Our installers keep asking for a compact booster for houses and small blocks of flats where the mains pressure is too weak for the top floors. I'd like us to make our own: a horizontal multistage centrifugal pump for clean, cold drinking water that changes its own speed to hold the pressure the fitter sets on the pump itself. It should give 3.3 m³/h at 2.5 bar. Give the motor and its electronics 1 kW at the shaft continuously, because I want to put other wet ends on them later. Water always runs to it from a tank or the main, so it needn't lift water. The casing has to be rated for 16 bar and proof tested at 1.5 times that.

It has to drop into pipework and base plates that are already out there. Inlet on the shaft axis, 75 mm over the floor; outlet pointing up, its face 165 mm over the floor and 70 mm behind the inlet face; both Rp 1. It bolts down with four M10 on 96 x 125 mm, the first pair 132 mm behind the inlet face. Leave four M20 cable entries. The cupboard allows 430 mm long, 300 wide and 270 high, and one person carries it in, so keep it under 17 kg. Supply is 230 V single phase within the household harmonic limits. IP55, and no finger may reach anything that turns. A service fitter must be able to change the shaft seal without opening the motor or the electronics.

Plan on 20,000 a year. It's a middle-of-the-market product: cost matters, but not at the price of leaks. We're a normal pump company with machining, welding and assembly in house, and we can buy castings, forgings, pressings, mouldings, rubber, windings and assembled electronics from the usual suppliers.

---

**What the numbers ask for**

- Duty: 3.3 m³/h at 2.5 bar is 25.5 m of head, only 230 W in the water. The 1 kW at the shaft sizes the motor. I design for 1,100 W at 3 N m, which is 367 rad/s or 3,500 rpm, with a top speed of 4,000 rpm.
- Pressure: 16 bar working and 24 bar at proof.
- Height: the axis is 75 mm over the floor, so nothing round the shaft may reach 75 mm below it.
- Length: 430 mm must hold wet end, motor and fan.

**Fitting the head under a 75 mm axis**

I take a head of 0.4 u²/g per stage. The casing and its clamp need 27.5 mm beyond the impeller's rim.

| Choice | Taken | Alternative | Why it loses |
|---|---|---|---|
| Stages | Three, 86 mm impellers | Two | At 3,500 rpm they need 97 mm impellers, which put the clamp 76 mm from the axis, into the floor |
| | | Four | Fits, but adds another impeller, chamber and set of vanes |
| Motor | Magnet rotor, 46 x 70 mm | Induction | At about half the torque per volume, a 1 kW core is some 57 mm longer and the pump about 442 mm |
| Electronics | Astride the motor | Behind the fan | Some 97 mm deep, so about 482 mm long, and in the fan's air |
| Casing | Drawn stainless, 2 mm | Cast iron, 5 mm | More than twice the wall mass, and needs a drinking-water coating |
| Shaft | Stainless stub pressed into carbon steel | All stainless | Dearer bar over 306 mm, where only the front end is wet |

Three impellers give 3 x 0.4 x 15.8²/9.81 = 30.5 m, about 3 bar.

**Turning the water back to the outlet**

Each impeller has two 304 shrouds and six curved blades. Between stages, water turns round a partition, and six fixed vanes lead it to the next eye. After the third stage it leaves through eight windows into the ring gap inside the sleeve. It flows back along that gap to the outlet, which is why the outlet can sit only 70 mm behind the inlet face.

A PTFE neck ring throttles the backflow at each eye: 34 mm bore over a 33.6 mm neck. It floats sideways, so the pressings need not be concentric to a tenth. A 1.5 mm hole high in each stage plate lets air out through the open filling hole.

**Holding 16 bar with four bolts**

Pressure acts on the sleeve's 125 mm sealing bore. At 16 bar that is 19.6 kN, or 4.9 kN per staybolt; at 24 bar it is 7.4 kN. An M8 at 12 N m with paste gives about 12/(0.15 x 0.008) = 10 kN, so the joint stays closed unless friction costs a quarter of that. The O-ring seals on its diameter, so it doesn't depend on this clamp.

Hoop stress at 24 bar is 2.4 x 62.5/2 = 75 MPa. The staybolts take the end load, so beside the outlet hole it could reach 3 times the 2.4 x 61/2 = 73 MPa of the plain wall, about 219 MPa, before counting the welded port. That is just past the 210 MPa or so at which soft 304 yields. What is left of the clamp in the wall adds to it. Only the hole's edge could give, but before release its stress must be worked out with the port and weld counted. If it still passes yield, the sleeve needs thicker sheet or the port a wider flare; proof testing follows.

The bolts seat the sleeve on the motor flange. The chambers are held separately by an 800 N wave spring, so their tolerances never decide whether the casing seals. The casing O-ring, 3 mm in a 2.3 mm gap, is squeezed 23%.

**Keeping water out of the motor**

A silicon carbide face seal runs on the 14 mm shaft. Drips meet a rubber thrower and leave by a 5 mm drain in the motor flange, ahead of the lip seal and bearing.

The pump stub is pressed 0.035 mm tight. If tolerances left only 0.006 mm, two bands totalling 22 mm would still carry about 15 N m against the 3 N m needed. The front bearing is locked and takes the hydraulic thrust, estimated at 300 N. The rear one slides on a wave spring.

**Cooling and feeding the motor**

The mains supplies about 1,300 W, or 1,300/230 = 5.7 A. A plain rectifier could draw some 4.5 A of third harmonic against 2.3 A allowed, so a boost stage shapes the current. Its power parts sit on the finned floor of the drive box. The shaft fan blows along the motor's fins. Keys, ten setpoint lamps and two status lamps are in the lid.

**What the main families are made of, and how**

| Pieces | Material | Process | What it asks of the shape |
|---|---|---|---|
| Sleeve, chambers, inlet ring, cover plate | 304 | Deep drawn, pierced | Generous bends, holes after drawing |
| Stage plates, partitions, shrouds, blades, vanes | 304 | Stamped, laser welded | Even sheet |
| Ports, boss, spacers, stop ring | 304 | Turned | Plain bores, thread run-outs |
| Clamping flange; motor flange | Ductile iron; cast iron | Sand cast, machined | Draft, stock on seats |
| Motor housing, rear shield, drive box | Aluminium A380 | Die cast, machined | Even walls, draft, cored bosses |
| Motor shaft; pump shaft | C45; 304 | Turned, milled, ground | Shoulders, lead-in cones |
| Stator and rotor cores | Electrical steel | Stamped, stacked | One sheet outline throughout |
| Fan, fan cover | PA6-GF30 | Injection moulded | Draft, even walls |
| Lid, touch guard, scale window | PC V0 | Injection moulded | Draft, no undercuts |
| Slot wedges | PBT-GF30 V0 | Sawn from profile | One constant section |
| Keymat; lid gasket | EPDM; foam | Compression moulded | Simple parting |
| Foot | Steel DC01 | Stamped, pressed | Slots clear of bends |

At 20,000 a year the dies and moulds are worth having. Bearings (6204 and 6202), screws, O-rings, wave springs, magnets, plugs, semiconductors and the warning label are bought.

**Building from the motor outward**

1. Weld impellers, stages and casing. Each neck ring goes in before its cup closes over it.
2. Shrink the wound stator into the housing. Fit the rotor with its flange and front bearing, then the rear shield and foot.
3. From the inlet side, add thrower, cover plate and seal. A wire ring holds the seal spring down, so the impellers go on without fighting it.
4. Stack from the last stage forward. Tighten the shaft nut on the first impeller, then slip the first stage's chamber over it. Add sleeve, clamp and staybolts.
5. Fit fan and cover, then the drive box, touch guard and lid.

**Where it stands against the brief**

| Target | Verdict |
|---|---|
| 3.3 m³/h at 2.5 bar | To be tested; about 3 bar expected |
| Holds the pressure set on the pump | Not met, and still to be tested: the pressure sensor isn't part of the pump, so the fitter must add and wire one. Before release the pump must get its own, on the delivery side, with a cable that unplugs for a seal change and leaves the four M20 entries free, which adds to its price. Still to be worked out are its tapping in the sleeve, away from the stressed edge of the outlet hole, and the cable's own sealed way into the drive box |
| 1 kW at the shaft | Rated 1,100 W; continuous running to be tested. Other wet ends can bolt to the motor flange, but their thrust on the front bearing is to be worked out |
| 16 bar, 24 bar proof | Not shown: the outlet hole's edge may yield at 24 bar, so its stress is to be worked out, then proof tested |
| Port and foot positions, four M20 entries | Met: inlet 75 mm up, outlet 165 mm up and 70 mm back, both Rp 1; M10 slots on 96 x 125 mm, the first pair at 132 mm; four entries |
| 430 x 300 x 270 mm | Met: 385 x 268 x 236 mm; the 45 mm left behind the fan is tight for air, so cooling there is to be tested |
| Under 17 kg | Met: 15.2 kg stated, 14.4 kg for the pieces as drawn |
| 230 V, harmonic limits | To be tested |
| IP55 | To be tested, with glands fitted and sealant on the motor spigots |
| No finger contact | Cover slots 5.5 mm wide against a 12 mm test finger, met; cover mouth to be tried with a test finger |
| Seal change without opening motor or electronics | Met: four staybolts, from the inlet side; the fan cover also comes off, to hold the shaft while the nut is undone |
| Drinking water | Stainless steel, EPDM, PTFE, silicon carbide and the lock nut's plastic insert; approval to be tested |
| 20,000 a year, middle price | Processes suit it; not costed, which must be done before release |

Some weak spots stay open. The casing has no drain plug and should get one low down; as drawn it has none, so before frost the fitter undoes the pipes, slackens the staybolts and eases the sleeve forward off its O-ring to empty it. Both ports are welded to the sleeve, so a seal change means undoing both pipes. The sleeve must also slide some 75 mm forward, so in a 430 mm cupboard the pump has to be unbolted and moved out first. I have yet to ask the buyer whether his fitters can work that way; if not, the ports need unions and the casing another split. Water lubricates the seal and neck rings, so the pump must be filled first and never run dry; the drive needs a dry-running stop, which isn't shown yet. The DC link stays charged after switch-off: wait five minutes before lifting the touch guard. A fitter can't see that charge, so a label on top of the guard gives the warning as soon as the lid is off. Left to itself the link could stay dangerous for longer than that, so the power board is ordered with two 33 kΩ resistors in series across it, and with no more than 1,800 µF in the link. They bring it from 400 V to 60 V in 66,000 x 0.0018 x ln(400/60) = 225 s, at the price of 400²/66,000 = 2.4 W of standing heat. The model doesn't yet have the pump's own pressure sensor and its cable, nor does it show the two resistors on the power board.

design.py (build123d, millimetres) builds the pieces and their assembly, and ends with product, the parts list, where each made piece names the folder of its shop programs. Its other words: bodies: what moves as one, the first standing still; joins: how the copies of a body hold; joints: a tree, each at 0 in the pose drawn; after: joints that move first; order: each copy with the way it comes from, and how far; show: about six seconds of the product at work; along: threaded on before the wire is fixed; in_place: wound, tied or threaded where it sits; yearly: how many are made in a year; spec: the ratings, loads, sizes and flows of such a product; harnesses: wires and cables with their ends, holds and runs, cut to length. Part 1 of 2:

FILE: design.py
"""Horizontal three-stage centrifugal pump with a magnet motor and a built-in speed drive."""
from functools import cache
from math import cos, radians, tan

from build123d import *


# Round pieces are built along their own z, which becomes the pump's x. Names in _X count from the inlet's face.
AXIS_H = 75
PITCH = {3: 0.5, 4: 0.7, 5: 0.8, 6: 1, 8: 1.25, 20: 1.5}

# Casing
PORT_D, PORT_BORE, PORT_SPIGOT = 40, 26, 32
PIPE_D, PIPE_PITCH, PIPE_CORE, PIPE_DEPTH, PIPE_RUNOUT = 33.25, 2.309, 30.5, 19, 4  # ISO 7-1 Rp 1, takes G1
PLUG_D, PLUG_PITCH, PLUG_CORE, PLUG_HEAD = 20.96, 1.814, 19, 26  # ISO 228 G1/2, DIN 908
PLUG_R, BOSS_X, BOSS_D, BOSS_SPIGOT, BOSS_L = 37.5, 30, 28, 25, 14
PLUG_NECK, PLUG_GLAND, PLUG_GLAND_L = 18.4, 21.6, 2.6  # the O-ring lies in the plug's undercut
OUTLET_X, OUTLET_H, OUTLET_L, OUTLET_GROOVES, FLARE_D, FLARE_Z = 70, 90, 32, (14.5, 18), 45, 26
SLEEVE_X, SLEEVE_R, SLEEVE_T, SLEEVE_L, SLEEVE_CORNER, BELL_R = 36, 63, 2, 78, 8, 64.5
STAY, STAY_SEAT, STAY_HOLE, STAY_SINK, STAY_THREAD = 100, 1, 8.6, 14.5, 14
BELL_LEAD, BELL_PLAY = (0.6, 1), 0.15  # the staybolts (12 N m) seat the sleeve's rim on the motor flange
CLAMP_HALF, CLAMP_CORNER, CLAMP_FRONT, CLAMP_PARTING, CLAMP_BACK, CLAMP_DOME = 70.5, 61, -13.5, 2, 10, 480
CLAMP_BEVEL, SINK_BREAK = 1, 0.4  # edge breaks: cast round the faced back, milled round the counterbores

# Stages
STAGES, STAGE_X, STAGE_PITCH = 3, 52, 18
PLATE_T, CUP_T, CUP_R, CUP_BEND, EYE_HOLE, NECK_POCKET = 1, 0.8, 52, 1.6, 35.6, 1.8
INLET_RING_T, INLET_RING_HOLE, WINDOWS, WINDOW_D, WINDOW_Z = 1.5, 37, 8, 14, 12
VENT_R, VENT_D, VENT_CLEAR = 46, 1.5, 3  # at the top of each stage, lets the air out on filling
STACK_SPRING = 113, 96, 3  # outside, bore, fitted height: takes up the stack's tolerances
NECK_D, NECK_BORE, NECK_T, NECK_LEAD = 43, 34, 1.5, 0.7
IMPELLER_D, EYE_D, EYE_L, SHROUD_Z = 86, 32, 4.5, 5
BLADES, BLADE_H, BLADE_R, BLADE_ARC, BLADE_START, BLADE_LEAN = 6, 4, 34, 60, 19, 69
VANE_H, VANE_R, VANE_ARC, VANE_START, VANE_LEAN, LAND = 5, 22, 75, 20, 15, 4
PARTITION_D, PARTITION_BORE, SPACER_D = 88, 17.4, 16
HUB_D, HUB_FLATS, HUB_PLAY, WASHER_T, WASHER_BORE, WASHER_RECESS = 12, 9, 0.1, 4, 8.4, (6.1, 2)
STOP_D, STOP_L, STOP_RECESS, STOP_GROOVE, STOP_WIRE, DRIVER_T = 18, 2.5, (6.65, 1.4), 11, 1, 1.5  # DIN 7993 A12
HUB_Z = SHROUD_Z + CUP_T + BLADE_H
STAGE_XS = [STAGE_X + k * STAGE_PITCH for k in range(STAGES)]
NUT_X, DRIVER_X = STAGE_X + HUB_Z, STAGE_XS[-1] + HUB_Z + PLATE_T + STOP_L
SHOULDER_X, STOP_GROOVE_W = DRIVER_X + DRIVER_T, STOP_WIRE + 0.1

# Cover plate and shaft seal
FLOOR_X, COVER_T, COVER_R, COVER_RIM, POCKET_D, POCKET_L = 118, 1.5, 60.2, 13, 28, 10
SEAL_D, SEAL_X, SEAL_RING_D, SEAL_RING_L, SEAT_HOLE, SEAT_FLATS = 14, 120, 26, 7, 20, 18
TAB_R, TAB_W, TAB_L, TAB_POINT, DRIVER_D = 11.2, 4, SEAL_X - 1 - DRIVER_X, 1.2, 19
SPRING_D, SPRING_WIRE, SPRING_FREE = 18.4, 1.6, 14.5  # the tabs are in their slots before the spring bears
SPRING_L = SEAL_X - SEAL_RING_L - PLATE_T - SHOULDER_X
THROWER_D, THROWER_BORE, THROWER_T = 30, 13.5, 2

# Shafts and bearings
TIP_X, JOINT_X, STUB_D, STUB_L, STUB_TIGHT, SHAFT_END_X, TIGHT = 46, 131.5, 12, 40, 0.035, 352, 0.04  # the stub's fit is about H7/r6
FRONT_BEARING, FRONT_BEARING_X = (20, 28.6, 47, 14), 143  # ISO 15 6204: bore, inner ring, outside, width
REAR_BEARING, REAR_BEARING_X = (15, 21.4, 35, 11), 306  # ISO 15 6202
REAR_SEAT, CHAMFER = REAR_BEARING[2] + 0.015, 0.6  # G6: the outer ring slides
LIP_SEAL, LIP_SEAL_X, V_RING_L = (30, 20, 5), 134, 4.5  # DIN 3760: outside, shaft, width
CLIP_GROOVE, CLIP_W, FAN_GROOVE, FAN_CLIP_W = 19, 1.3, 13.4, 1.1  # DIN 471
COLLAR_D, ROTOR_BORE, FAN_X, FAN_BORE, FAN_FLAT, FAN_HUB, FAN_D, FAN_T = 25, 22, 335, 14, 5.5, 13, 104, 2.5
RETAINER_X, FAN_CLIP_X = FRONT_BEARING_X + FRONT_BEARING[3], FAN_X + FAN_HUB + 0.2
RETAINER_D, RETAINER_BORE, RETAINER_GAP, RETAINER_T, RETAINER_R = 72, 40, 26, 2, 29.5

# Motor
LUG_X, RING_X, RING_BACK_X, RING_R, PAD_R, PAD_HOLE, DRAIN_X, DRAIN_D = 100, 104, 127, 70, 72.5, 7, 123, 5
LUG_D, PAD_W, PRY_R, PRY_W, PRY_DEPTH = 20, 22, 68, 17, 5
HOUSING_X, HOUSING_L, BARREL_R, SPIGOT_D, SPIGOT_L = 132, 156, 48.5, 89, 4
SPIGOT_R = SPIGOT_D / 2 - 0.05
EARS, EAR_R, FRONT_EAR, REAR_EAR, SHIELD_EAR = 90, 7, 6, 8, 6
EAR_SEAT_R, EAR_TIP_R, EAR_RISE = 58, 71, 0.6  # the ears thicken toward the barrel, as draft for the slides
FIN_PITCH, FIN_TIP, FIN_START = 9, 56, 14
CORE_X, CORE_L, STATOR_D, STATOR_BORE, ROTOR_D = 195, 70, 88, 47.2, 46
SLOTS, TOOTH, SLOT_IN, SLOT_OUT, SLOT_CORNER, SLOT_MOUTH, LINER_T, CUFF, END_TURNS = 9, 8, 25.5, 38, 1, 2.5, 0.25, 3, 11
WEDGE_W, WEDGE_T, WEDGE_OUT, INSULATOR_D, PTC_AT = 8.4, 0.8, 10, 82, (16, 28)
POLES, MAGNET_R, MAGNET_T, MAGNET_W = 6, 18.5, 3, 18
COILS_X, SHIELD_X = CORE_X - CUFF - END_TURNS, HOUSING_X + HOUSING_L
SHIELD_L, SHIELD_T, SHIELD_HUB = 34, 3, 17
COWL_X, COWL_L, COWL_HALF, COWL_CORNER, COWL_T, COWL_SCREW_X, COWL_SCREW_DROP = 287, 98, 61, 30, 2.5, 293.5, 20
COWL_LUG = COWL_HALF - COWL_T - 0.1
FOOT_X, FOOT_L, FOOT_HALF, FOOT_H, FOOT_T, FOOT_TOE, FOOT_NOTCH = 106, 141, 79, 15, 3, 26, 52
FOOT_SLOTS = [(x, y) for x in (26, 122) for y in (-62.5, 62.5)]  # take M10 bolts on 96 x 125
FOOT_SLOT, RAIL_XS, RAIL_Y = (18, 10.5), (158, 182, 206, 230), 32
FOOT_SCREWS = [(x, y) for x in (RAIL_XS[0], RAIL_XS[-1]) for y in (-RAIL_Y, RAIL_Y)]

# Drive: x from the middle of the box, z from the floor
BOX_X, BOX_L, BOX_W, BOX_Z, BOX_T = 252, 240, 268, 108, 3
SEAM_Z, SEAM_R, GASKET_T, GASKET_GAP = 165.5, 670, 4.5, 3
TUNNEL_Y, TUNNEL_Z, TUNNEL_DROP, BOX_FIN_Z = 45, 151.5, 6, 141
MOUNT_XS, MOUNT_Y, MOUNT_Z, PAD_Z, LEAD_HOLE, NECK_GLAND, GLAND_DEPTH, NECK_BOSS = (-89, 13), 18, 139, 156, 17, 23, 1.5, 29
MOUNTS = [(x, y) for x in MOUNT_XS for y in (-MOUNT_Y, MOUNT_Y)]
ENTRIES, ENTRY_Z = [(x, -116) for x in (-66, -12, 30, 72)], 104  # EN 60423 M20 x 1.5
BOND, BOND_Z = (-102, -72), 100
EARTH, EARTH_Z = (-95, -58), 146  # the supply's earth wire is clamped to the casting here
POSTS, POST_Z = [(x, y) for x in (-105.5, 105.5) for y in (-118, 118)], 160  # wells stand clear of the lid's walls
LID_TOP, LID_SHOULDER, LID_T, WELL_D = 236, 221, 3, 11.5
LIMITER, GUIDE_XS, GUIDE_PITCH, GUIDE_PLAY = (8, 6, LID_T), (-87, -39, 9, 51, 91), 52, 0.7
PANEL_L, PANEL_W, PANEL_Z = 150, 100, 233.3
FIELD_X, FIELD_L, FIELD_W, FIELD_DEPTH, PRONG_D = 3, 40, 8, 1.2, 2
PANE_L = FIELD_L - 1.2  # leaves room at the window's ends for the stub of its gate
SCALE = [(FIELD_X + 3.6 * (k - 4.5), 0) for k in range(10)]  # the setpoint's lamps
KEYS, KEY_D, MAT_T, MOAT_D, SWITCH_H = [(-48, -2), (-48, -23), (-18, -23), (7, -23)], 11, 2, 17, 5
LAMPS, LAMP_D, PIPE_L = [(46, 0), (60, 0)], 3.1, 8.5
BOARD_T, POWER_X, POWER_Z, POWER_SIZE = 1.6, 18, 166, (180, 188)
POWER_SCREWS, FILTER_EARTH = [(-65, -70), (-65, 54), (101, -70), (101, 73)], (23.5, -87)
GUARD_SCREWS, GUARD_W, GUARD_H, GUARD_T, GUARD_DRAFT, GUARD_NOTCH = [(0, -87), (0, 87)], 162, 50.7, 2, 0.75, (19, 48, 14)  # notch: y, width, height
BOARD_POSTS = [*POWER_SCREWS, FILTER_EARTH, *GUARD_SCREWS]
LABEL_AT, LABEL_SIZE = (POWER_X, 50), (80, 40, 0.2)  # on top of the touch guard, clear of the control board
MODULE_X, MODULE_SIZE, MODULE_HOLES, MODULE_ROWS = -32, (44.4, 22, 5.4), 39.3, (-11.77, 13.46)  # SDIP-25L
MODULE_SCREWS = [(MODULE_X + s * MODULE_HOLES / 2, 0) for s in (-1, 1)]
MODULE_LEADS = [(MODULE_X + x, MODULE_ROWS[1]) for x in (-20.6, -15.9, -11.2, -6.5, 0, 6.5, 11.2, 15.9, 20.6)]
# Insulated packages: length, width, height; from the screw to the top edge and to the bend of the leads; the leads' places
GBJ, TO_3PF, TO_220 = ((20, 30, 4.6), 9, 14.5, (-12.5, -2.5, 5, 12.5)), ((26.5, 15.5, 5.5), 4.5, 25.5, (-5.45, 0, 5.45)), ((16, 10.2, 4.5), 3.2, 16.3, (-2.54, 2.54))
COOLED = {"Bridge rectifier": ((38, -18), -90, GBJ), "Boost switch": ((40, 0), 90, TO_3PF), "Boost diode": ((56, 9), 90, TO_220),
          "Thermostat": ((14, 0), 180, TO_220)}  # screwed to the finned floor under the board
SINK_SCREWS, LEAD_DRILL = MODULE_SCREWS + [screw for screw, *_ in COOLED.values()], 1.4
CHOKE_AT, CHOKE_SIZE, CHOKE_PITCH = (74, 52), (49, 18, 22), 44.6
CHOKE_LEADS = [(CHOKE_AT[0] + s * CHOKE_PITCH / 2, CHOKE_AT[1]) for s in (-1, 1)]
CONTROL_AT, CONTROL_TOP, CONTROL_SIZE = (0, -13), 222.9, (142, 62)
CONTROL_SCREWS = [(-63, -12), (-40, 13), (-33, -8), (-40, -38), (-5, -38), (10, -8), (58, -14)]  # their bosses locate the keymat
BOARD_TIE, PANEL_TIE = (34, -89), (14, -40)  # the lid's lead is tied to the edges of both boards
POWER_BOARD = (POWER_X, 0), POWER_SIZE, [(POWER_SCREWS + GUARD_SCREWS + [BOARD_TIE], 3.2), (SINK_SCREWS, 6.4), (MOUNTS[2:], 11)]
CONTROL_BOARD = CONTROL_AT, CONTROL_SIZE, [([*CONTROL_SCREWS, PANEL_TIE], 3.2)]
LID_LEAD = {"+24V": "red", "COM": "black", "STATUS": "yellow", "DEMAND": "white", "SENSOR": "blue", "START": "grey"}

UP, DOWN = (Align.CENTER, Align.CENTER, Align.MIN), (Align.CENTER, Align.CENTER, Align.MAX)
CUT, KEEP = Mode.SUBTRACT, Mode.INTERSECT


def level(z):
    return Plane.XY.offset(z)


def under(z):
    """The workplane of a face that looks down."""
    return Location((0, 0, z), (180, 0, 0))


def bore(d, depth):
    """A hole into the face at each current location."""
    Cylinder(d / 2, depth, align=DOWN, mode=CUT)


def tapped(size, depth):
    bore(size, depth)
    bore(size - PITCH[size], depth + 2 * PITCH[size])


def boss(d, start, end, angle=1.5, mode=Mode.ADD):
    """A drafted round at each current location: d across at start, widening toward end."""
    radii = d / 2, d / 2 + abs(end - start) * tan(radians(angle))
    with Locations((0, 0, min(start, end))):
        return Cone(*(radii if start < end else radii[::-1]), abs(end - start), align=UP, mode=mode)


def turned(*outline):
    """The solid of revolution of (radius, z) corners; a third number rounds its corner."""
    with BuildPart() as part:
        with BuildSketch(Plane.XZ) as section:
            Polygon(*[corner[:2] for corner in outline], align=None)
            for r, z, radius in (corner for corner in outline if len(corner) == 3):
                fillet(section.vertices().sort_by_distance((r, z))[0], radius)
        revolve(axis=Axis.Z)
    return part.part


def drawn(path, thickness, radii):
    """A round pressing: the (radius, z) corners of its middle line, and the inner radius of each bend."""
    with BuildPart() as part:
        with BuildSketch(Plane.XZ):
            with BuildLine():
                FilletPolyline(path, radius=[r + thickness / 2 for r in radii])
            trace(line_width=thickness)
        revolve(axis=Axis.Z)
    return part.part


def make_ring(d, hole, length, flats=None):
    with BuildPart() as part:
        with BuildSketch():
            Circle(d / 2)
            add(flatted(hole, flats or d), mode=CUT)
        extrude(amount=length)
    return part.part


def split_ring(d, hole, length, gap):
    with BuildPart() as part:
        add(make_ring(d, hole, length))
        Box(d, gap, length, align=(Align.MIN, Align.CENTER, Align.MIN), mode=CUT)
    return part.part


def flatted(d, flats):
    with BuildSketch() as sketch:
        Circle(d / 2)
        Rectangle(flats, 2 * d, mode=KEEP)
    return sketch.sketch


def square(pitch):
    return [(x * pitch / 2, y * pitch / 2) for x, y in ((1, 1), (-1, 1), (-1, -1), (1, -1))]


# ---- Casing

def keyhole():
    with BuildSketch() as sketch:
        Circle(PORT_D / 2 + 1.5)
        with Locations((0, PLUG_R)):
            Circle(BOSS_D / 2 + 1.5)
        Rectangle(22, PLUG_R, align=(Align.CENTER, Align.MIN))
        fillet(sketch.vertices().filter_by_position(Axis.Y, 5, PLUG_R - 5), 3)
    return sketch.sketch


def clamping_flange_casting():
    with BuildPart() as part:
        with BuildSketch(mode=Mode.PRIVATE) as plan:
            with BuildLine():
                side = ThreePointArc((CLAMP_CORNER, -CLAMP_CORNER), (CLAMP_HALF, 0), (CLAMP_CORNER, CLAMP_CORNER))
                add([side.rotate(Axis.Z, a) for a in (90, 180, 270)])
            make_face()
            fillet(plan.vertices(), 21)
        extrude(level(CLAMP_PARTING) * plan.sketch, CLAMP_BACK - CLAMP_PARTING, taper=1.5)
        extrude(under(CLAMP_PARTING) * plan.sketch, CLAMP_PARTING - CLAMP_FRONT + 1, taper=1.5)
        with Locations((0, 0, CLAMP_FRONT + CLAMP_DOME)):
            Sphere(CLAMP_DOME, rotation=(90, 0, 0), mode=KEEP)
        fillet(part.faces().filter_by(GeomType.SPHERE).edges(), 2)
        chamfer(part.edges().group_by(Axis.Z)[-1], CLAMP_BEVEL)
        extrude(level(3) * keyhole(), CLAMP_FRONT - 4, taper=-2, mode=CUT)
    return part.part


CLAMP_SEAT = [(SLEEVE_R + 0.6, CLAMP_BACK), (SLEEVE_R + BELL_PLAY, CLAMP_BACK - 1), (SLEEVE_R + BELL_PLAY, 0, SLEEVE_CORNER + BELL_PLAY), (CUP_R, 0)]


def make_clamping_flange():
    with BuildPart() as part:
        add(clamping_flange_casting())
        add(turned(*CLAMP_SEAT, (0, 0), (0, CLAMP_BACK)), mode=CUT)  # cups the sleeve's corner, so that the clamp goes into its wall
        with Locations(*square(STAY)):
            Hole(STAY_HOLE / 2)
            with Locations((0, 0, STAY_SEAT)):
                bore(STAY_SINK, 15)
        mouths = part.faces().filter_by(GeomType.SPHERE)[0].inner_wires().sort_by(SortBy.LENGTH)[:4]
        chamfer(mouths.edges(), SINK_BREAK)
    return part.part


SLEEVE = ([(0, SLEEVE_T / 2), (SLEEVE_R - SLEEVE_T / 2, SLEEVE_T / 2), (SLEEVE_R - SLEEVE_T / 2, SLEEVE_L - 9.5),
           (BELL_R - SLEEVE_T / 2, SLEEVE_L - 6), (BELL_R - SLEEVE_T / 2, SLEEVE_L)], SLEEVE_T, (SLEEVE_CORNER - SLEEVE_T, 4, 4))
BELL_MOUTH = [(BELL_R - SLEEVE_T + BELL_LEAD[0], SLEEVE_L), (BELL_R - SLEEVE_T - BELL_LEAD[0], SLEEVE_L - 2 * BELL_LEAD[1])]


def make_sleeve():
    with BuildPart() as part:
        add(drawn(*SLEEVE))
        add(turned((0, SLEEVE_L), *BELL_MOUTH, (0, BELL_MOUTH[1][1])), mode=CUT)  # leads the O-ring in
        Hole(PORT_SPIGOT / 2)
        with Locations((0, PLUG_R)):
            Hole(BOSS_SPIGOT / 2)
        with Locations(Plane((0, OUTLET_H, OUTLET_X - SLEEVE_X), z_dir=(0, 1, 0))):
            bore(PORT_BORE, 40)
    return part.part


PORT_MOUTH = [(PIPE_D / 2 + 1, 0), (PIPE_CORE / 2, 1 + (PIPE_D - PIPE_CORE) / 2), (PIPE_CORE / 2, PIPE_DEPTH + PIPE_RUNOUT),
              (PORT_BORE / 2, PIPE_DEPTH + PIPE_RUNOUT + 2)]
INLET_L = SLEEVE_X + SLEEVE_T
FLARE = [(PORT_D / 2, FLARE_Z, 2.4), (FLARE_D / 2, FLARE_Z)]
PLUG_RECESS = [(PLUG_GLAND / 2 + 0.3, 0), (PLUG_GLAND / 2, 0.5), (PLUG_GLAND / 2, PLUG_GLAND_L)]


def port(length):
    with BuildPart() as part:
        add(turned(*PORT_MOUTH, (PORT_BORE / 2, length), (PORT_D / 2, length), (PORT_D / 2, 0.5), (PORT_D / 2 - 0.5, 0)))
        with Locations(under(0)):
            bore(PIPE_D, PIPE_DEPTH)
    return part.part


def make_inlet_port():
    with BuildPart() as part:
        add(port(SLEEVE_X))
        with Locations((0, 0, SLEEVE_X)):
            add(make_ring(PORT_SPIGOT - 0.2, PORT_BORE, SLEEVE_T))
    return part.part


def make_outlet_port():
    with BuildPart() as part:
        add(port(OUTLET_L))
        add(turned((PORT_D / 2 - 1, 1), (PORT_D / 2, 1), *FLARE, (FLARE_D / 2, OUTLET_L), (PORT_D / 2 - 1, OUTLET_L)))  # spreads the pipe's load
        with Locations(*[(0, 0, z) for z in OUTLET_GROOVES]):
            add(make_ring(PORT_D + 1, PORT_D - 0.8, 0.9), mode=CUT)
        with Locations((0, 0, OUTLET_H)):
            Cylinder(SLEEVE_R, 2 * PORT_D, rotation=(0, 90, 180), mode=CUT)  # saddle
    return part.part


def make_filling_boss():
    with BuildPart() as part:
        Cylinder(BOSS_D / 2, SLEEVE_X - BOSS_X, align=UP)
        Cylinder(BOSS_SPIGOT / 2 - 0.1, BOSS_L, align=UP)
        Hole(PLUG_D / 2)
        add(turned((0, 0), *PLUG_RECESS, (0, PLUG_GLAND_L)), mode=CUT)  # O-ring recess
    return part.part


# ---- Stages

def chamber(length):
    """A cup whose bottom is embossed to cage the neck ring, which floats 0.5 each way."""
    mid, wall = CUP_T / 2, CUP_R - CUP_T / 2
    return [(0, NECK_POCKET + mid), (NECK_D / 2, NECK_POCKET + mid), (NECK_D / 2 + 3.5, mid), (wall, mid), (wall, length)], CUP_T, [CUP_BEND] * 3


CHAMBER, OUTLET_CHAMBER = chamber(STAGE_PITCH - PLATE_T), chamber(FLOOR_X - COVER_T - STACK_SPRING[2] - STAGE_XS[-1] - PLATE_T)
INLET_RING = [(0, INLET_RING_T / 2), (CUP_R + 0.5, INLET_RING_T / 2), (CUP_R + 0.5, STAGE_X - INLET_L)], INLET_RING_T, [2]
FRONT_SHROUD = [(EYE_D / 2 + CUP_T / 2, -EYE_L), (EYE_D / 2 + CUP_T / 2, CUP_T / 2), (IMPELLER_D / 2, CUP_T / 2)], CUP_T, [CUP_BEND]
COVER_PLATE = ([(0, -POCKET_L + COVER_T / 2), (POCKET_D / 2 + COVER_T / 2, -POCKET_L + COVER_T / 2), (POCKET_D / 2 + COVER_T / 2, COVER_T / 2),
                (COVER_R - COVER_T / 2, COVER_T / 2), (COVER_R - COVER_T / 2, COVER_RIM)], COVER_T, (2, 2, 2))


def make_cup(form, hole):
    with BuildPart() as part:
        add(drawn(*form))
        Hole(hole / 2)
        with Locations((0, VENT_R)):
            Hole(VENT_CLEAR / 2)
    return part.part


def make_inlet_ring():
    """Parts suction from delivery, and backs the first stage plate against its stage's pressure."""
    return make_cup(INLET_RING, INLET_RING_HOLE)


def make_chamber():
    return make_cup(CHAMBER, EYE_HOLE)


def make_outlet_chamber():
    with BuildPart() as part:
        add(make_cup(OUTLET_CHAMBER, EYE_HOLE))
        with Locations((0, 0, WINDOW_Z)), PolarLocations(CUP_R, WINDOWS):
            Cylinder(WINDOW_D / 2, 6, rotation=(0, 90, 0), mode=CUT)
    return part.part


def make_stage_plate():
    with BuildPart() as part:
        with BuildSketch() as plan:
            Circle(CUP_R + 2.5)
            for angle in (45, 135):  # four lugs centre it in the sleeve
                SlotOverall(2 * (SLEEVE_R - SLEEVE_T) - 0.4, 10, rotation=angle)
            fillet([v for v in plan.vertices() if abs(Vector(v).length - CUP_R - 2.5) < 0.01 and abs(v.Y) > 1], 1.5)
            Circle(EYE_HOLE / 2, mode=CUT)
            with Locations((0, VENT_R)):
                Circle(VENT_D / 2, mode=CUT)
        extrude(amount=PLATE_T)
    return part.part


def curved_strip(radius, arc, height):
    with BuildPart() as part:
        with BuildSketch():
            with BuildLine():
                lead = Line((0, 0), (LAND, 0))
                curve = JernArc(lead @ 1, lead % 1, radius, arc)
                PolarLine(curve @ 1, LAND, arc)
            trace(line_width=CUP_T)
        extrude(amount=height, dir=(0, 0, 1))
    return part.part


def make_blade():
    return curved_strip(BLADE_R, BLADE_ARC, BLADE_H)


def make_return_vane():
    return curved_strip(VANE_R, VANE_ARC, VANE_H)


def make_front_shroud():
    return drawn(*FRONT_SHROUD)


def make_rear_shroud():
    return make_ring(IMPELLER_D, HUB_D, PLATE_T, HUB_FLATS)


def make_partition():
    return make_ring(PARTITION_D, PARTITION_BORE, CUP_T)


def make_neck_ring():
    with BuildPart() as part:
        add(make_ring(NECK_D, NECK_BORE, NECK_T))
        chamfer(part.edges().group_by(Axis.Z)[-1].sort_by(SortBy.RADIUS)[0], NECK_LEAD)  # finds the impeller's eye
    return part.part


def make_spacer():
    return make_ring(SPACER_D, HUB_D, STAGE_PITCH - PLATE_T)


def make_shaft_washer():
    """Its recess spans the end of the flats, so that the nut (8 N m) clamps the impellers."""
    with BuildPart() as part:
        add(make_ring(SPACER_D, WASHER_BORE, WASHER_T))
        Hole(*WASHER_RECESS)
    return part.part


def make_stop_ring():
    """Shuts in the wire ring that holds the seal's spring down, and passes the nut's clamp on to the driver."""
    with BuildPart() as part:
        add(make_ring(STOP_D, HUB_D, STOP_L))
        Hole(*STOP_RECESS)
    return part.part


# ---- Shaft seal

def make_cover_plate():
    with BuildPart() as part:
        add(drawn(*COVER_PLATE))
        extrude(flatted(SEAT_HOLE, SEAT_FLATS), -POCKET_L, mode=CUT)  # the flats stop the seat from turning
    return part.part


def make_seal_seat():
    r, back = POCKET_D / 2, FLOOR_X - COVER_T + POCKET_L - SEAL_X
    with BuildPart() as part:
        Cylinder(r - 0.2, 2.5, align=UP)
        Cylinder(r - 2, back, align=UP)  # O-ring land
        extrude(flatted(SEAT_HOLE - 0.4, SEAT_FLATS - 0.4), back + COVER_T)
        Hole(SEAL_D / 2 + 0.5)
    return part.part


def make_seal_ring():
    with BuildPart() as part:
        with BuildSketch():
            Circle(SEAL_RING_D / 2)
            with PolarLocations(TAB_R + 1.7, 2):  # slots for the driver's tabs
                Rectangle(4, TAB_W + 0.4, mode=CUT)
        extrude(amount=SEAL_RING_L - 1)
        Cylinder(SEAL_D / 2 + 2.5, SEAL_RING_L, align=UP)  # lapped nose
        Hole(SEAL_D / 2 + 0.2)
        Hole(SEAL_D / 2 + 2, 3.5)  # O-ring recess
    return part.part


def make_seal_washer():
    return make_ring(DRIVER_D + 2, SEAL_D + 0.3, PLATE_T)


def make_seal_driver():
    r = TAB_R + DRIVER_T / 2
    with BuildPart() as part:
        with BuildSketch(Plane.XZ):
            with BuildLine():
                FilletPolyline((-r, TAB_L), (-r, DRIVER_T / 2), (r, DRIVER_T / 2), (r, TAB_L), radius=1.5 * DRIVER_T)
            trace(line_width=DRIVER_T)
        extrude(amount=TAB_W / 2, both=True)
        chamfer(part.edges().filter_by(Axis.X).group_by(Axis.Z)[-1], TAB_POINT)
        Cylinder(DRIVER_D / 2, DRIVER_T, align=UP)
        extrude(flatted(HUB_D, HUB_FLATS), DRIVER_T, mode=CUT)
    return part.part


def make_seal_spring():
    return make_ring(SPRING_D, SPRING_D - 2 * SPRING_WIRE, SPRING_L)  # the room that the fitted coil takes


def make_thrower():
    return make_ring(THROWER_D, THROWER_BORE, THROWER_T)


# ---- Shafts: steps as (diameter, x where it ends); both have their origin at the joint

PUMP_STEPS = [(8, NUT_X - 1), (HUB_D - HUB_PLAY, SHOULDER_X), (SEAL_D, JOINT_X), (STUB_D + STUB_TIGHT, FRONT_BEARING_X - 2),
              (STUB_D - 0.3, RETAINER_X + 1), (STUB_D + STUB_TIGHT, JOINT_X + STUB_L)]  # relieved, so that it doesn't swell the bearing seat
MOTOR_STEPS = [(FRONT_BEARING[0] + 0.01, RETAINER_X), (COLLAR_D, CORE_X), (ROTOR_BORE + TIGHT, CORE_X + CORE_L + 1), (ROTOR_BORE - 0.1, CORE_X + CORE_L + 9),
               (20, REAR_BEARING_X), (REAR_BEARING[0] + 0.01, REAR_BEARING_X + REAR_BEARING[3] + 1), (FAN_BORE, SHAFT_END_X)]
ROTOR_KNURL = CORE_X + 15, CORE_X + CORE_L - 15  # DIN 82 RAA 1, raised to 22.14: grips the core's punched bore; drawn plain
SEAL_LEAD, FIT_LEAD, PRESS_LEAD = (0.65, 2), ((MOTOR_STEPS[-2][0] - FAN_BORE) / 2, 1), ((TIGHT + 0.1) / 2, 1)  # cones: rise, length


def stepped(start, steps):
    with BuildPart() as part:
        for d, end in steps:
            with Locations((0, 0, start - JOINT_X)):
                Cylinder(d / 2, end - start, align=UP)
            start = end
        ends = part.edges().filter_by(GeomType.CIRCLE).sort_by(Axis.Z)
        chamfer([ends[0], ends[-1]], 0.8)
    return part.part


def lead_in(d, x, cone, way):
    """Bevels the shoulder at x, over which an O-ring or a fit is pushed along way."""
    (rise, length), z = cone, x - JOINT_X
    add(turned((d / 2 - rise, z), (d / 2 + 1, z), (d / 2, z + way * length)), mode=CUT)


def make_pump_shaft():
    with BuildPart() as part:
        add(stepped(TIP_X, PUMP_STEPS))
        lead_in(SEAL_D, SHOULDER_X, SEAL_LEAD, 1)
        with Locations(under(DRIVER_X - JOINT_X)):
            add(make_ring(SEAL_D, STOP_GROOVE, STOP_GROOVE_W), mode=CUT)
        with Locations((0, 0, SHOULDER_X - JOINT_X)), PolarLocations((HUB_FLATS - HUB_PLAY) / 2 + 2, 2):
            Box(4, HUB_D, SHOULDER_X - TIP_X, align=DOWN, mode=CUT)  # flats drive the impellers and the seal
    return part.part


def make_motor_shaft():
    with BuildPart() as part:
        add(stepped(JOINT_X, MOTOR_STEPS))
        for step, cone in ((2, PRESS_LEAD), (3, FIT_LEAD), (5, FIT_LEAD)):  # rotor seat, its pilot, bearing seat
            lead_in(*MOTOR_STEPS[step], cone, -1)
        with Locations(under(0)):
            bore(STUB_D, STUB_L + 1)
            bore(STUB_D - 0.3, STUB_L + 3)
        with Locations((0, 0, FRONT_BEARING_X - CLIP_W - JOINT_X)):
            add(make_ring(COLLAR_D, CLIP_GROOVE, CLIP_W), mode=CUT)
        with Locations((0, 0, FAN_CLIP_X - JOINT_X)):
            add(make_ring(COLLAR_D, FAN_GROOVE, FAN_CLIP_W), mode=CUT)
        with Locations((FAN_FLAT + 2, 0, FAN_X - JOINT_X)):
            Box(4, FAN_BORE, SHAFT_END_X - FAN_X, align=UP, mode=CUT)
    return part.part


# ---- Motor

def ears(radius=BARREL_R):
    """A disc with the four corner ears that the motor's screws go through."""
    with BuildSketch() as sketch:
        Circle(radius)
        for corner in square(EARS)[:2]:
            SlotCenterPoint((0, 0), corner, 2 * EAR_R)
    return sketch.sketch


HUB_R, LEAK_R, LIP_R, STEP_X = RETAINER_D / 2, 19, LIP_SEAL[0] / 2, SLEEVE_X + SLEEVE_L
FLANGE_FRONT = [(r, x - FLOOR_X) for r, x in [(BELL_R + 0.6, LUG_X), (BELL_R + BELL_PLAY, LUG_X + 1), (BELL_R + BELL_PLAY, STEP_X), (COVER_R + BELL_PLAY, STEP_X),
                                              (COVER_R + BELL_PLAY, FLOOR_X), (LEAK_R, FLOOR_X), (LEAK_R, JOINT_X + 1), (LIP_R - 2, JOINT_X + 1)]]
FLANGE_REAR = [(r, x - FLOOR_X) for r, x in [(FRONT_BEARING[2] / 2 + CHAMFER, RETAINER_X), (FRONT_BEARING[2] / 2, RETAINER_X - CHAMFER), (FRONT_BEARING[2] / 2, FRONT_BEARING_X),
                                             (20, FRONT_BEARING_X), (20, FRONT_BEARING_X - 2.5), (LIP_R + 0.4, FRONT_BEARING_X - 2.5), (LIP_R, FRONT_BEARING_X - 3.5),
                                             (LIP_R, LIP_SEAL_X), (LIP_R - 2, LIP_SEAL_X)]]
FLANGE_SPIGOT = [(r, x - FLOOR_X) for r, x in [(HUB_R, RETAINER_X), (HUB_R, HOUSING_X + SPIGOT_L), (SPIGOT_R - CHAMFER, HOUSING_X + SPIGOT_L),
                                               (SPIGOT_R, HOUSING_X + SPIGOT_L - CHAMFER), (SPIGOT_R, HOUSING_X)]]


def motor_flange_casting(stock=0):
    back = RING_BACK_X - FLOOR_X
    with BuildPart() as part:
        with BuildSketch(level(back)) as plan:
            Circle(RING_R)
            with PolarLocations(PAD_R, 2):  # side pads
                Trapezoid(PAD_W + 20, 10, 45, rotation=-90, align=(Align.CENTER, Align.MAX))
            with Locations(*square(STAY)):
                Circle(LUG_D / 2 + 1)
            fillet([v for v in plan.vertices() if abs(Vector(v).length - RING_R) < 0.01 or abs(v.X) > RING_R], 4)
        extrude(amount=RING_X - RING_BACK_X, taper=1.5)
        fillet(part.edges().group_by(Axis.Z)[0], 1.2)
        with BuildSketch(level(RING_X - FLOOR_X)):  # pockets for levering the sleeve out
            RectangleRounded(2 * PRY_R, PRY_W, 2)
        extrude(amount=PRY_DEPTH, taper=3, mode=CUT)
        with BuildPart(mode=Mode.PRIVATE) as lug:
            boss(LUG_D, LUG_X - FLOOR_X, back)
            fillet(lug.edges().sort_by(Axis.Z)[0], 2.5)
        with Locations(*square(STAY)):
            add(lug.part)
        extrude(level(back) * ears(), HOUSING_X - RING_BACK_X + stock, taper=2)
    return part.part


def make_motor_flange():
    with BuildPart() as part:
        add(motor_flange_casting())
        add(turned((0, FLANGE_SPIGOT[0][1]), *FLANGE_SPIGOT, (0, FLANGE_SPIGOT[-1][1])))
        add(turned((0, LUG_X - FLOOR_X), (FLANGE_FRONT[0][0], LUG_X - FLOOR_X), *FLANGE_FRONT, *FLANGE_REAR[::-1], (0, FLANGE_REAR[0][1])), mode=CUT)
        with Locations(under(LUG_X - FLOOR_X)), Locations(*square(STAY)):
            tapped(8, STAY_THREAD)
        with Locations(level(HOUSING_X - FLOOR_X)), Locations(*square(EARS)):
            tapped(5, 9.5)
        with Locations(level(RETAINER_X - FLOOR_X)), PolarLocations(RETAINER_R, 3):
            tapped(4, 9.5)
        with PolarLocations(PAD_R, 2):
            Cylinder(PAD_HOLE / 2, 10, rotation=(0, 90, 0), mode=CUT)
        with Locations(Plane((0, -RING_R - 1, DRAIN_X - FLOOR_X), z_dir=(0, -1, 0))):
            bore(DRAIN_D, RING_R - LEAK_R + 3)  # drains the seal's leakage
    return part.part


NECK_X = BOX_X + MOUNT_XS[0]
NECK_ZS = [BOX_X + x - HOUSING_X for x in MOUNT_XS]
TOP = Plane((0, MOUNT_Z - AXIS_H, 0), x_dir=(0, 0, 1), z_dir=(0, 1, 0))
SOLE = Plane((0, FOOT_H - AXIS_H, 0), x_dir=(0, 0, 1), z_dir=(0, -1, 0))
TOP_HOLES = [(z, y) for z in NECK_ZS for y in (-MOUNT_Y, MOUNT_Y)]
SOLE_HOLES = [(x - HOUSING_X, y) for x, y in FOOT_SCREWS]
STATOR_SCREW = (CORE_X + CORE_L / 2 - HOUSING_X, 0)  # holds the stator when heat eases its fit
WEEPS, WEEP_FACE = [(10, 0), (HOUSING_L - 10, 0)], SOLE.offset(FIN_TIP + FOOT_H - AXIS_H)  # drain condensate from both ends
STATOR_Z, STATOR_STOP = CORE_X - HOUSING_X, STATOR_D / 2 - 1.5
HOUSING_BORE = [(SPIGOT_D / 2, HOUSING_L), (SPIGOT_D / 2, STATOR_Z + CORE_L + 3), (STATOR_D / 2, STATOR_Z + CORE_L + 1), (STATOR_D / 2, STATOR_Z), (STATOR_STOP, STATOR_Z)]


def housing_room(stock):
    """The bore as cast: two drafted cores meet at the stator's shoulder."""
    return turned((0, -stock), (SPIGOT_D / 2 - 0.5, -stock), (STATOR_STOP, STATOR_Z), (STATOR_STOP, STATOR_Z + 0.6), (STATOR_D / 2 - 1, STATOR_Z + 0.6),
                  (SPIGOT_D / 2 - 0.5, HOUSING_L + stock), (0, HOUSING_L + stock))


def housing_casting(stock=0):
    root, length = 32, HOUSING_L - FIN_START - 1
    with BuildPart() as part:
        extrude(level(-stock) * ears(HUB_R), FRONT_EAR + EAR_RISE + stock, taper=2)
        extrude(under(HOUSING_L + stock) * ears(HUB_R), REAR_EAR + stock, taper=2)
        add(turned((BARREL_R - 1, FRONT_EAR + EAR_RISE), (EAR_SEAT_R, FRONT_EAR), (EAR_TIP_R, FRONT_EAR), (EAR_TIP_R, HOUSING_L - REAR_EAR + EAR_RISE),
                   (BARREL_R - 1, HOUSING_L - REAR_EAR)), mode=CUT)
        with Locations((0, 0, -stock)):
            Cylinder(BARREL_R, HOUSING_L + 2 * stock, align=UP)
        for way, count in (((1, 0, 0), 8), ((-1, 0, 0), 8), ((0, 1, 0), 9), ((0, -1, 0), 7)):
            with BuildSketch(Plane(Vector(way) * root + Vector(0, 0, FIN_START + length / 2), x_dir=(0, 0, 1), z_dir=way)):
                with GridLocations(0, FIN_PITCH, 1, count):
                    Rectangle(length, 3)
            extrude(amount=FIN_TIP - root, taper=1.5)
        with BuildSketch(SOLE.offset(-29)):  # foot rails; with the fins they bar the fan cover's mouth to a finger
            with Locations((86, RAIL_Y + 4), (86, -RAIL_Y - 4)):
                Rectangle(136, 5)
        extrude(amount=27, taper=1.5)
        with BuildSketch(SOLE.offset(-3)):
            with Locations(*[(x - HOUSING_X, s * (RAIL_Y + 4)) for x in RAIL_XS[1:-1] for s in (-1, 1)]):
                Rectangle(12, 3.4)
        extrude(amount=3 + stock, taper=3)
        with Locations(SOLE), Locations(*SOLE_HOLES):
            boss(11, stock, -30, 1)
            boss(3.7, -22, 1, 1, CUT)
        with Locations(SOLE), Locations(STATOR_SCREW):
            boss(10, stock, -14, 1)
            boss(3.3, -12, 1, 1, CUT)
        with Locations(WEEP_FACE), Locations(*WEEPS):
            boss(11, 0, -10, 1)
            boss(3.7, -8, 1, 1, CUT)
        with Locations(TOP):
            with Locations(*TOP_HOLES):
                boss(9.5, stock, -23, 1)
                boss(3.1, -16, 1, 1, CUT)
            with Locations((NECK_ZS[0], 0)):
                boss(NECK_BOSS, stock, -19)
        add(housing_room(stock), mode=CUT)
        with Locations(TOP), Locations((NECK_ZS[0], 0)):
            boss(LEAD_HOLE, -24, 1, mode=CUT)
    return part.part


def make_motor_housing():
    with BuildPart() as part:
        add(housing_casting())
        add(turned((0, HOUSING_L), *HOUSING_BORE, (0, STATOR_Z)), mode=CUT)
        with Locations(under(0)):
            bore(SPIGOT_D, SPIGOT_L + 1)
            with Locations(*square(EARS)):
                bore(5.5, FRONT_EAR)
        with Locations(level(HOUSING_L)), Locations(*square(EARS)):
            bore(5, REAR_EAR)
        with Locations(SOLE), Locations(*SOLE_HOLES):
            tapped(6, 11)
        with Locations(SOLE), Locations(STATOR_SCREW):
            bore(5, 18)
        with Locations(WEEP_FACE), Locations(*WEEPS):
            bore(6, 14)
        with Locations(TOP):
            with Locations(*TOP_HOLES):
                tapped(5, 10)
            with Locations((NECK_ZS[0], 0)):
                bore(NECK_GLAND, GLAND_DEPTH)
    return part.part


COWL_SCREWS = [Plane((s * COWL_LUG, t * COWL_SCREW_DROP, COWL_SCREW_X - SHIELD_X), z_dir=(s, 0, 0)) for s, t in square(2)]


def shield_room():
    r, floor, seat = SPIGOT_D / 2, SHIELD_L - SHIELD_T, REAR_BEARING[2] / 2
    return turned((0, -SPIGOT_L), (r - 2.5, -SPIGOT_L), (r - 4, floor - 1.5), (r - 5.5, floor), (seat + 5, floor), (seat + 4, floor - 1),
                  (seat + 3.3, SHIELD_HUB), (seat - 0.3, SHIELD_HUB), (seat - 0.9, floor - 0.5), (0, floor - 0.5))


def shield_casting(stock=0):
    r, floor = SPIGOT_R, SHIELD_L - SHIELD_T
    with BuildPart() as part:
        extrude(ears(), SHIELD_EAR, taper=2)
        with BuildSketch():
            with Locations(*[(s * (COWL_LUG - 12), t * COWL_SCREW_DROP) for s, t in square(2)]):
                Rectangle(24, 8)
        extrude(amount=10, taper=1)
        add(turned((0, 0), (r + 0.5, 0), (r - 1, floor), (r - 4, SHIELD_L), (0, SHIELD_L)))
        if stock:
            extrude(part.faces().sort_by(Axis.Z)[0], stock)
        add(turned((0, 0), (r + 1.4 * stock, 0), (r + stock, CHAMFER - SPIGOT_L), (r + stock - CHAMFER, -SPIGOT_L), (0, -SPIGOT_L)))
        add(shield_room(), mode=CUT)
    return part.part


SHIELD_SEAT = [(REAR_SEAT / 2 + CHAMFER, SHIELD_HUB), (REAR_SEAT / 2, SHIELD_HUB + CHAMFER), (REAR_SEAT / 2, SHIELD_L - SHIELD_T)]


def make_rear_shield():
    with BuildPart() as part:
        add(shield_casting())
        add(turned((0, SHIELD_HUB), *SHIELD_SEAT, (0, SHIELD_L - SHIELD_T)), mode=CUT)
        Hole(FAN_BORE / 2 + 0.25)
        with Locations(*square(EARS)):
            Hole(2.75)
        with Locations(*[p.offset(1) for p in COWL_SCREWS]):
            tapped(4, 10)
    return part.part


def make_bearing_retainer():
    with BuildPart() as part:
        with BuildSketch() as plan:
            Circle(RETAINER_D / 2)
            Circle(RETAINER_BORE / 2, mode=CUT)
            Rectangle(RETAINER_D, RETAINER_GAP, align=(Align.MAX, Align.CENTER), mode=CUT)
            fillet([v for v in plan.vertices() if v.X < 0], 2)
            with PolarLocations(RETAINER_R, 3):
                Circle(2.25, mode=CUT)
        extrude(amount=RETAINER_T)
    return part.part


def slot_half(x, inset=0):
    """Half the width of a stator slot between parallel teeth."""
    half = radians(180 / SLOTS)
    return x * tan(half) - (TOOTH / 2 + inset) / cos(half)


def slot(inset=0):
    side = [(x, slot_half(x, inset)) for x in (SLOT_OUT - inset, SLOT_IN + inset)]
    with BuildSketch() as sketch:
        Polygon(*side, *[(x, -y) for x, y in side[::-1]], align=None)
        fillet(sketch.vertices(), SLOT_CORNER - inset)
    return sketch.sketch


def lamination(d):
    with BuildSketch() as sketch:
        Circle(d / 2)
        Circle(STATOR_BORE / 2, mode=CUT)
        with PolarLocations(0, SLOTS):
            add(slot(), mode=CUT)
        with PolarLocations(SLOT_IN, SLOTS):
            Rectangle(6, SLOT_MOUTH, mode=CUT)
    return sketch.sketch


def make_stator_core():
    with BuildPart() as part:
        extrude(lamination(STATOR_D + 2 * TIGHT), CORE_L)
    return part.part


def make_slot_liner():
    with BuildPart() as part:
        with BuildSketch():
            add(slot())
            add(slot(LINER_T), mode=CUT)
            with Locations((SLOT_IN, 0)):
                Rectangle(2, SLOT_MOUTH, mode=CUT)
        extrude(amount=CORE_L + 2 * CUFF)
    return part.part


def wedge():
    """Its foot closes the slot over the liner's lips, and its web parts the two phases in it."""
    with BuildSketch() as sketch, Locations((SLOT_IN + LINER_T, 0)):
        Rectangle(WEDGE_T, WEDGE_W, align=(Align.MIN, Align.CENTER))
        Rectangle(SLOT_OUT - SLOT_IN - 2 * LINER_T, WEDGE_T, align=(Align.MIN, Align.CENTER))
    return sketch.sketch


def make_slot_wedge():
    with BuildPart() as part:
        extrude(wedge(), CORE_L + 2 * WEDGE_OUT)
    return part.part


def make_end_insulator():
    with BuildPart() as part:
        extrude(lamination(INSULATOR_D), CUFF)
    return part.part


def make_winding():
    # Nine tooth coils, three to a phase, in star; drawn as the room that they fill
    inside = 2 * (SLOT_IN + 1.4)
    with BuildPart() as part:
        with BuildSketch(level(-CUFF)):
            with PolarLocations(0, SLOTS):
                add(slot(LINER_T))
            Circle(inside / 2, mode=CUT)
        extrude(amount=CORE_L + 2 * CUFF)
        with Locations((0, 0, -CUFF - END_TURNS), (0, 0, CORE_L + CUFF)):
            add(make_ring(2 * SLOT_OUT + 2, inside, END_TURNS))
        ends = part.faces().sort_by(Axis.Z)
        fillet(ends[0].edges() + ends[-1].edges(), 4)
        with BuildSketch(level(-CUFF - END_TURNS)), PolarLocations(0, SLOTS):
            add(wedge())
        extrude(amount=CORE_L + 2 * (CUFF + END_TURNS), mode=CUT)
    return part.part


def make_rotor_core():
    with BuildPart() as part:
        with BuildSketch():
            Circle(ROTOR_D / 2)
            Circle(ROTOR_BORE / 2, mode=CUT)
            with PolarLocations(MAGNET_R, POLES):
                Rectangle(MAGNET_T + 0.1, MAGNET_W + 0.2, mode=CUT)
        extrude(amount=CORE_L)
    return part.part


def fan_bore(play):
    with BuildSketch() as sketch:
        Circle(FAN_BORE / 2 + play)
        with Locations((FAN_FLAT + 2 + play, 0)):
            Rectangle(4, FAN_BORE, mode=CUT)
    return sketch.sketch


def make_fan():
    with BuildPart() as part:
        with BuildSketch():
            with PolarLocations(FAN_D / 4 + 3, 7):
                Rectangle(FAN_D / 2 - 9, 2.2)
        extrude(amount=30, taper=0.75)
        add(turned((0, FAN_HUB), (12, FAN_HUB), (34, 31), (0, 31)), mode=CUT)
        boss(FAN_D, FAN_T, 0)
        boss(FAN_BORE + 5, FAN_HUB, 0, 1)
        roots = part.faces().filter_by(Plane.XY).sort_by(Axis.Z)[1].inner_wires().edges()
        fillet(roots + part.edges(Select.NEW).filter_by_position(Axis.Z, FAN_T + 1, FAN_HUB - 1), FAN_T / 2)  # where blades, hub and disc meet
        extrude(fan_bore(0.25), FAN_HUB, taper=0.6, mode=CUT)
        with PolarLocations(FAN_BORE / 2, 6, 30):  # straight crush ribs in the drafted bore grip the shaft
            Box(3, 1, FAN_HUB, align=UP)
        extrude(fan_bore(-TIGHT), FAN_HUB, mode=CUT)
    return part.part


def cowl(inset):
    with BuildPart() as part:
        with BuildSketch():
            RectangleRounded(2 * (COWL_HALF - inset), 2 * (COWL_HALF - inset), COWL_CORNER - inset)
        extrude(amount=COWL_L - inset, taper=1)
        fillet(part.edges().group_by(Axis.Z)[-1], 10 - inset)
    return part.part


def grille():
    with BuildPart() as part:
        with BuildSketch(level(COWL_L)):
            for row, length in enumerate((24, 36, 42, 42, 42, 42, 42, 42, 42, 36, 24), -5):
                with Locations((0, 8.5 * row)), GridLocations(length + 4, 0, 2, 1):
                    SlotOverall(length, 5.5)
        extrude(amount=-COWL_T)
    return part.part


def make_fan_cover():
    with BuildPart() as part:
        add(cowl(0))
        add([cowl(COWL_T), grille()], mode=CUT)
        with Locations((0, 0, SHIELD_X - COWL_X)), Locations(*COWL_SCREWS):
            Hole(2.25, 5)
    return part.part


def foot_sheet(margin=0):
    """The hat section; its flanges are raised between the bolting pads."""
    with BuildPart() as part:
        for x, lift in ((-margin, 0), (37, 0), (41, 1), (102, 1), (106, 0), (FOOT_L + margin, 0)):
            side = [(40, FOOT_H - FOOT_T), (45 - lift * 5 / 12, lift), (FOOT_HALF + margin, lift)]
            with BuildSketch(Plane.YZ.offset(x)):
                with BuildLine():
                    FilletPolyline([(-y, z) for y, z in side[::-1]] + side, radius=(2 * FOOT_T, FOOT_T, FOOT_T, 2 * FOOT_T))
                    offset(amount=FOOT_T, side=Side.LEFT)
                make_face()
        loft(ruled=True)
    return part.part


def make_foot():
    with BuildPart() as part:
        with BuildSketch(level(-1)) as plan:
            Rectangle(FOOT_L, 2 * FOOT_HALF, align=(Align.MIN, Align.CENTER))
            Rectangle(2 * FOOT_TOE, 2 * FOOT_NOTCH, mode=CUT)
            fillet(plan.vertices(), 4)
            with Locations(*FOOT_SLOTS):
                SlotOverall(*FOOT_SLOT, rotation=90, mode=CUT)
            with Locations(*[(x - FOOT_X, y) for x, y in FOOT_SCREWS]):
                Circle(3.3, mode=CUT)
        extrude(amount=FOOT_H + 2)
        add(foot_sheet(1), mode=KEEP)
    return part.part


# ---- Drive

def below_seam(lift=0):
    """All that lies under the arched joint of box and lid."""
    return Solid.make_cylinder(SEAM_R + lift, 2 * BOX_L, Plane((-BOX_L, 0, SEAM_Z - SEAM_R), x_dir=(0, 0, -1), z_dir=(1, 0, 0)))


def facet(sx, sy):
    """The plane, facing inward, and the corners of the facet at one corner of the box."""
    a, b, c = (Vector(sx * x, sy * y, z) for x, y, z in ((BOX_L / 2 - 1, 83, BOX_Z), (BOX_L / 2 - 0.2, 132, 146), (BOX_L / 2 - 6.5, 121, BOX_Z)))
    return Plane(a, z_dir=(b - a).cross(c - a) * sx * sy), (a, b, c)


@cache
def tub(inset):
    """The box's outside, or with an inset its room: two troughs that straddle the motor."""
    w, end, floor, top = BOX_W / 2 - inset, BOX_L / 2 - inset, BOX_Z + inset, SEAM_Z + 5
    with BuildPart() as part:
        with BuildSketch(Plane.YZ):
            side = [(w - 13, floor), (w - 9, 140 + inset / 2), (w - 0.6, 146.5 + inset / 2), (w, top)]
            Polygon(*side, *[(-y, z) for y, z in side[::-1]], align=None)
        extrude(amount=BOX_L, both=True)
        with BuildSketch(level(top)):
            RectangleRounded(2 * end + 0.6, 2 * w + 0.4, 4 - inset)
        extrude(amount=floor - top - 1, taper=1.2, mode=KEEP)
        with BuildSketch(level(148 + inset)):  # the band over the cable entries
            with Locations((-3, 12 - BOX_W / 2)):
                Rectangle(2 * end - 24, 20 - 2 * inset)
        extrude(amount=-20.5, taper=3)
        with Locations(*ENTRIES):
            boss(27.6 - 2 * inset, ENTRY_Z + 2 * inset, 132)
        for corner in square(2):
            split(bisect_by=facet(*corner)[0].offset(inset))
        with BuildSketch(Plane.YZ):  # the tunnel over the motor
            y, eaves = TUNNEL_Y + inset, TUNNEL_Z - TUNNEL_DROP + inset
            with BuildLine():
                Polyline((0, 100), (63.5 + inset, 100), (63 + inset, 110))
                RadiusArc((63 + inset, 110), (y + 0.4, 135 + inset / 2), -32 - inset)
                Line((y + 0.4, 135 + inset / 2), (y, eaves))
                mirror(about=Plane.YZ)
                ThreePointArc((y, eaves), (0, TUNNEL_Z + inset), (-y, eaves))
            make_face()
        extrude(amount=BOX_L, both=True, mode=CUT)
    return part.part

def lid_guides():
    """Ribs inside the box's wall; their tips centre the lid and back its gasket."""
    with BuildPart() as part:
        with BuildSketch(level(SEAM_Z + 5)):
            with GridLocations(BOX_L - 2 * BOX_T, GUIDE_PITCH, 2, 4):
                Rectangle(6, 1.6)
            with Locations(*[(x, s * (BOX_W / 2 - BOX_T)) for x in GUIDE_XS for s in (-1, 1)]):
                Rectangle(1.6, 6)
        extrude(amount=BOX_Z - SEAM_Z - 5, taper=-1)
        add(tub(1), mode=KEEP)
        add(below_seam(5), mode=KEEP)
        add(below_seam(0.3) + hood(LID_T + GUIDE_PLAY), mode=KEEP)
    return part.part


def box_room(stock):
    with BuildPart() as part:
        add(tub(BOX_T))
        add(lid_guides(), mode=CUT)
        with Locations(*POSTS):
            boss(9.5, POST_Z, BOX_Z, 1, CUT)
        with Locations(EARTH):
            boss(9, EARTH_Z, BOX_Z, 1, CUT)
        with Locations(*BOARD_POSTS):
            boss(7, POWER_Z, BOX_Z, 1, CUT)
        with Locations(*MOUNTS):
            boss(10, PAD_Z, BOX_FIN_Z, 1, CUT)
            boss(4.4, MOUNT_Z - 1, PAD_Z + 1, 1)
        with Locations(BOND):
            boss(9, BOX_Z + 6, BOX_Z, 2, CUT)
        with BuildSketch(level(TUNNEL_Z)):  # the power module's seat
            with Locations((MODULE_X, 0)):
                RectangleRounded(MODULE_SIZE[0] + 4, MODULE_SIZE[1], 2)
        extrude(amount=PAD_Z + stock - TUNNEL_Z, taper=3, mode=CUT)
        for screw, angle, ((length, width, _), top, *_) in COOLED.values():
            with BuildSketch(level(TUNNEL_Z)), Locations(Location(screw, angle) * Pos(length / 2 - top, 0)):
                RectangleRounded(length + 1, width + 1, 1)
            extrude(amount=PAD_Z + stock - TUNNEL_Z, taper=3, mode=CUT)
        with Locations((MOUNT_XS[0], 0)):
            boss(LEAD_HOLE, MOUNT_Z - 1, PAD_Z, 8)
    return part.part
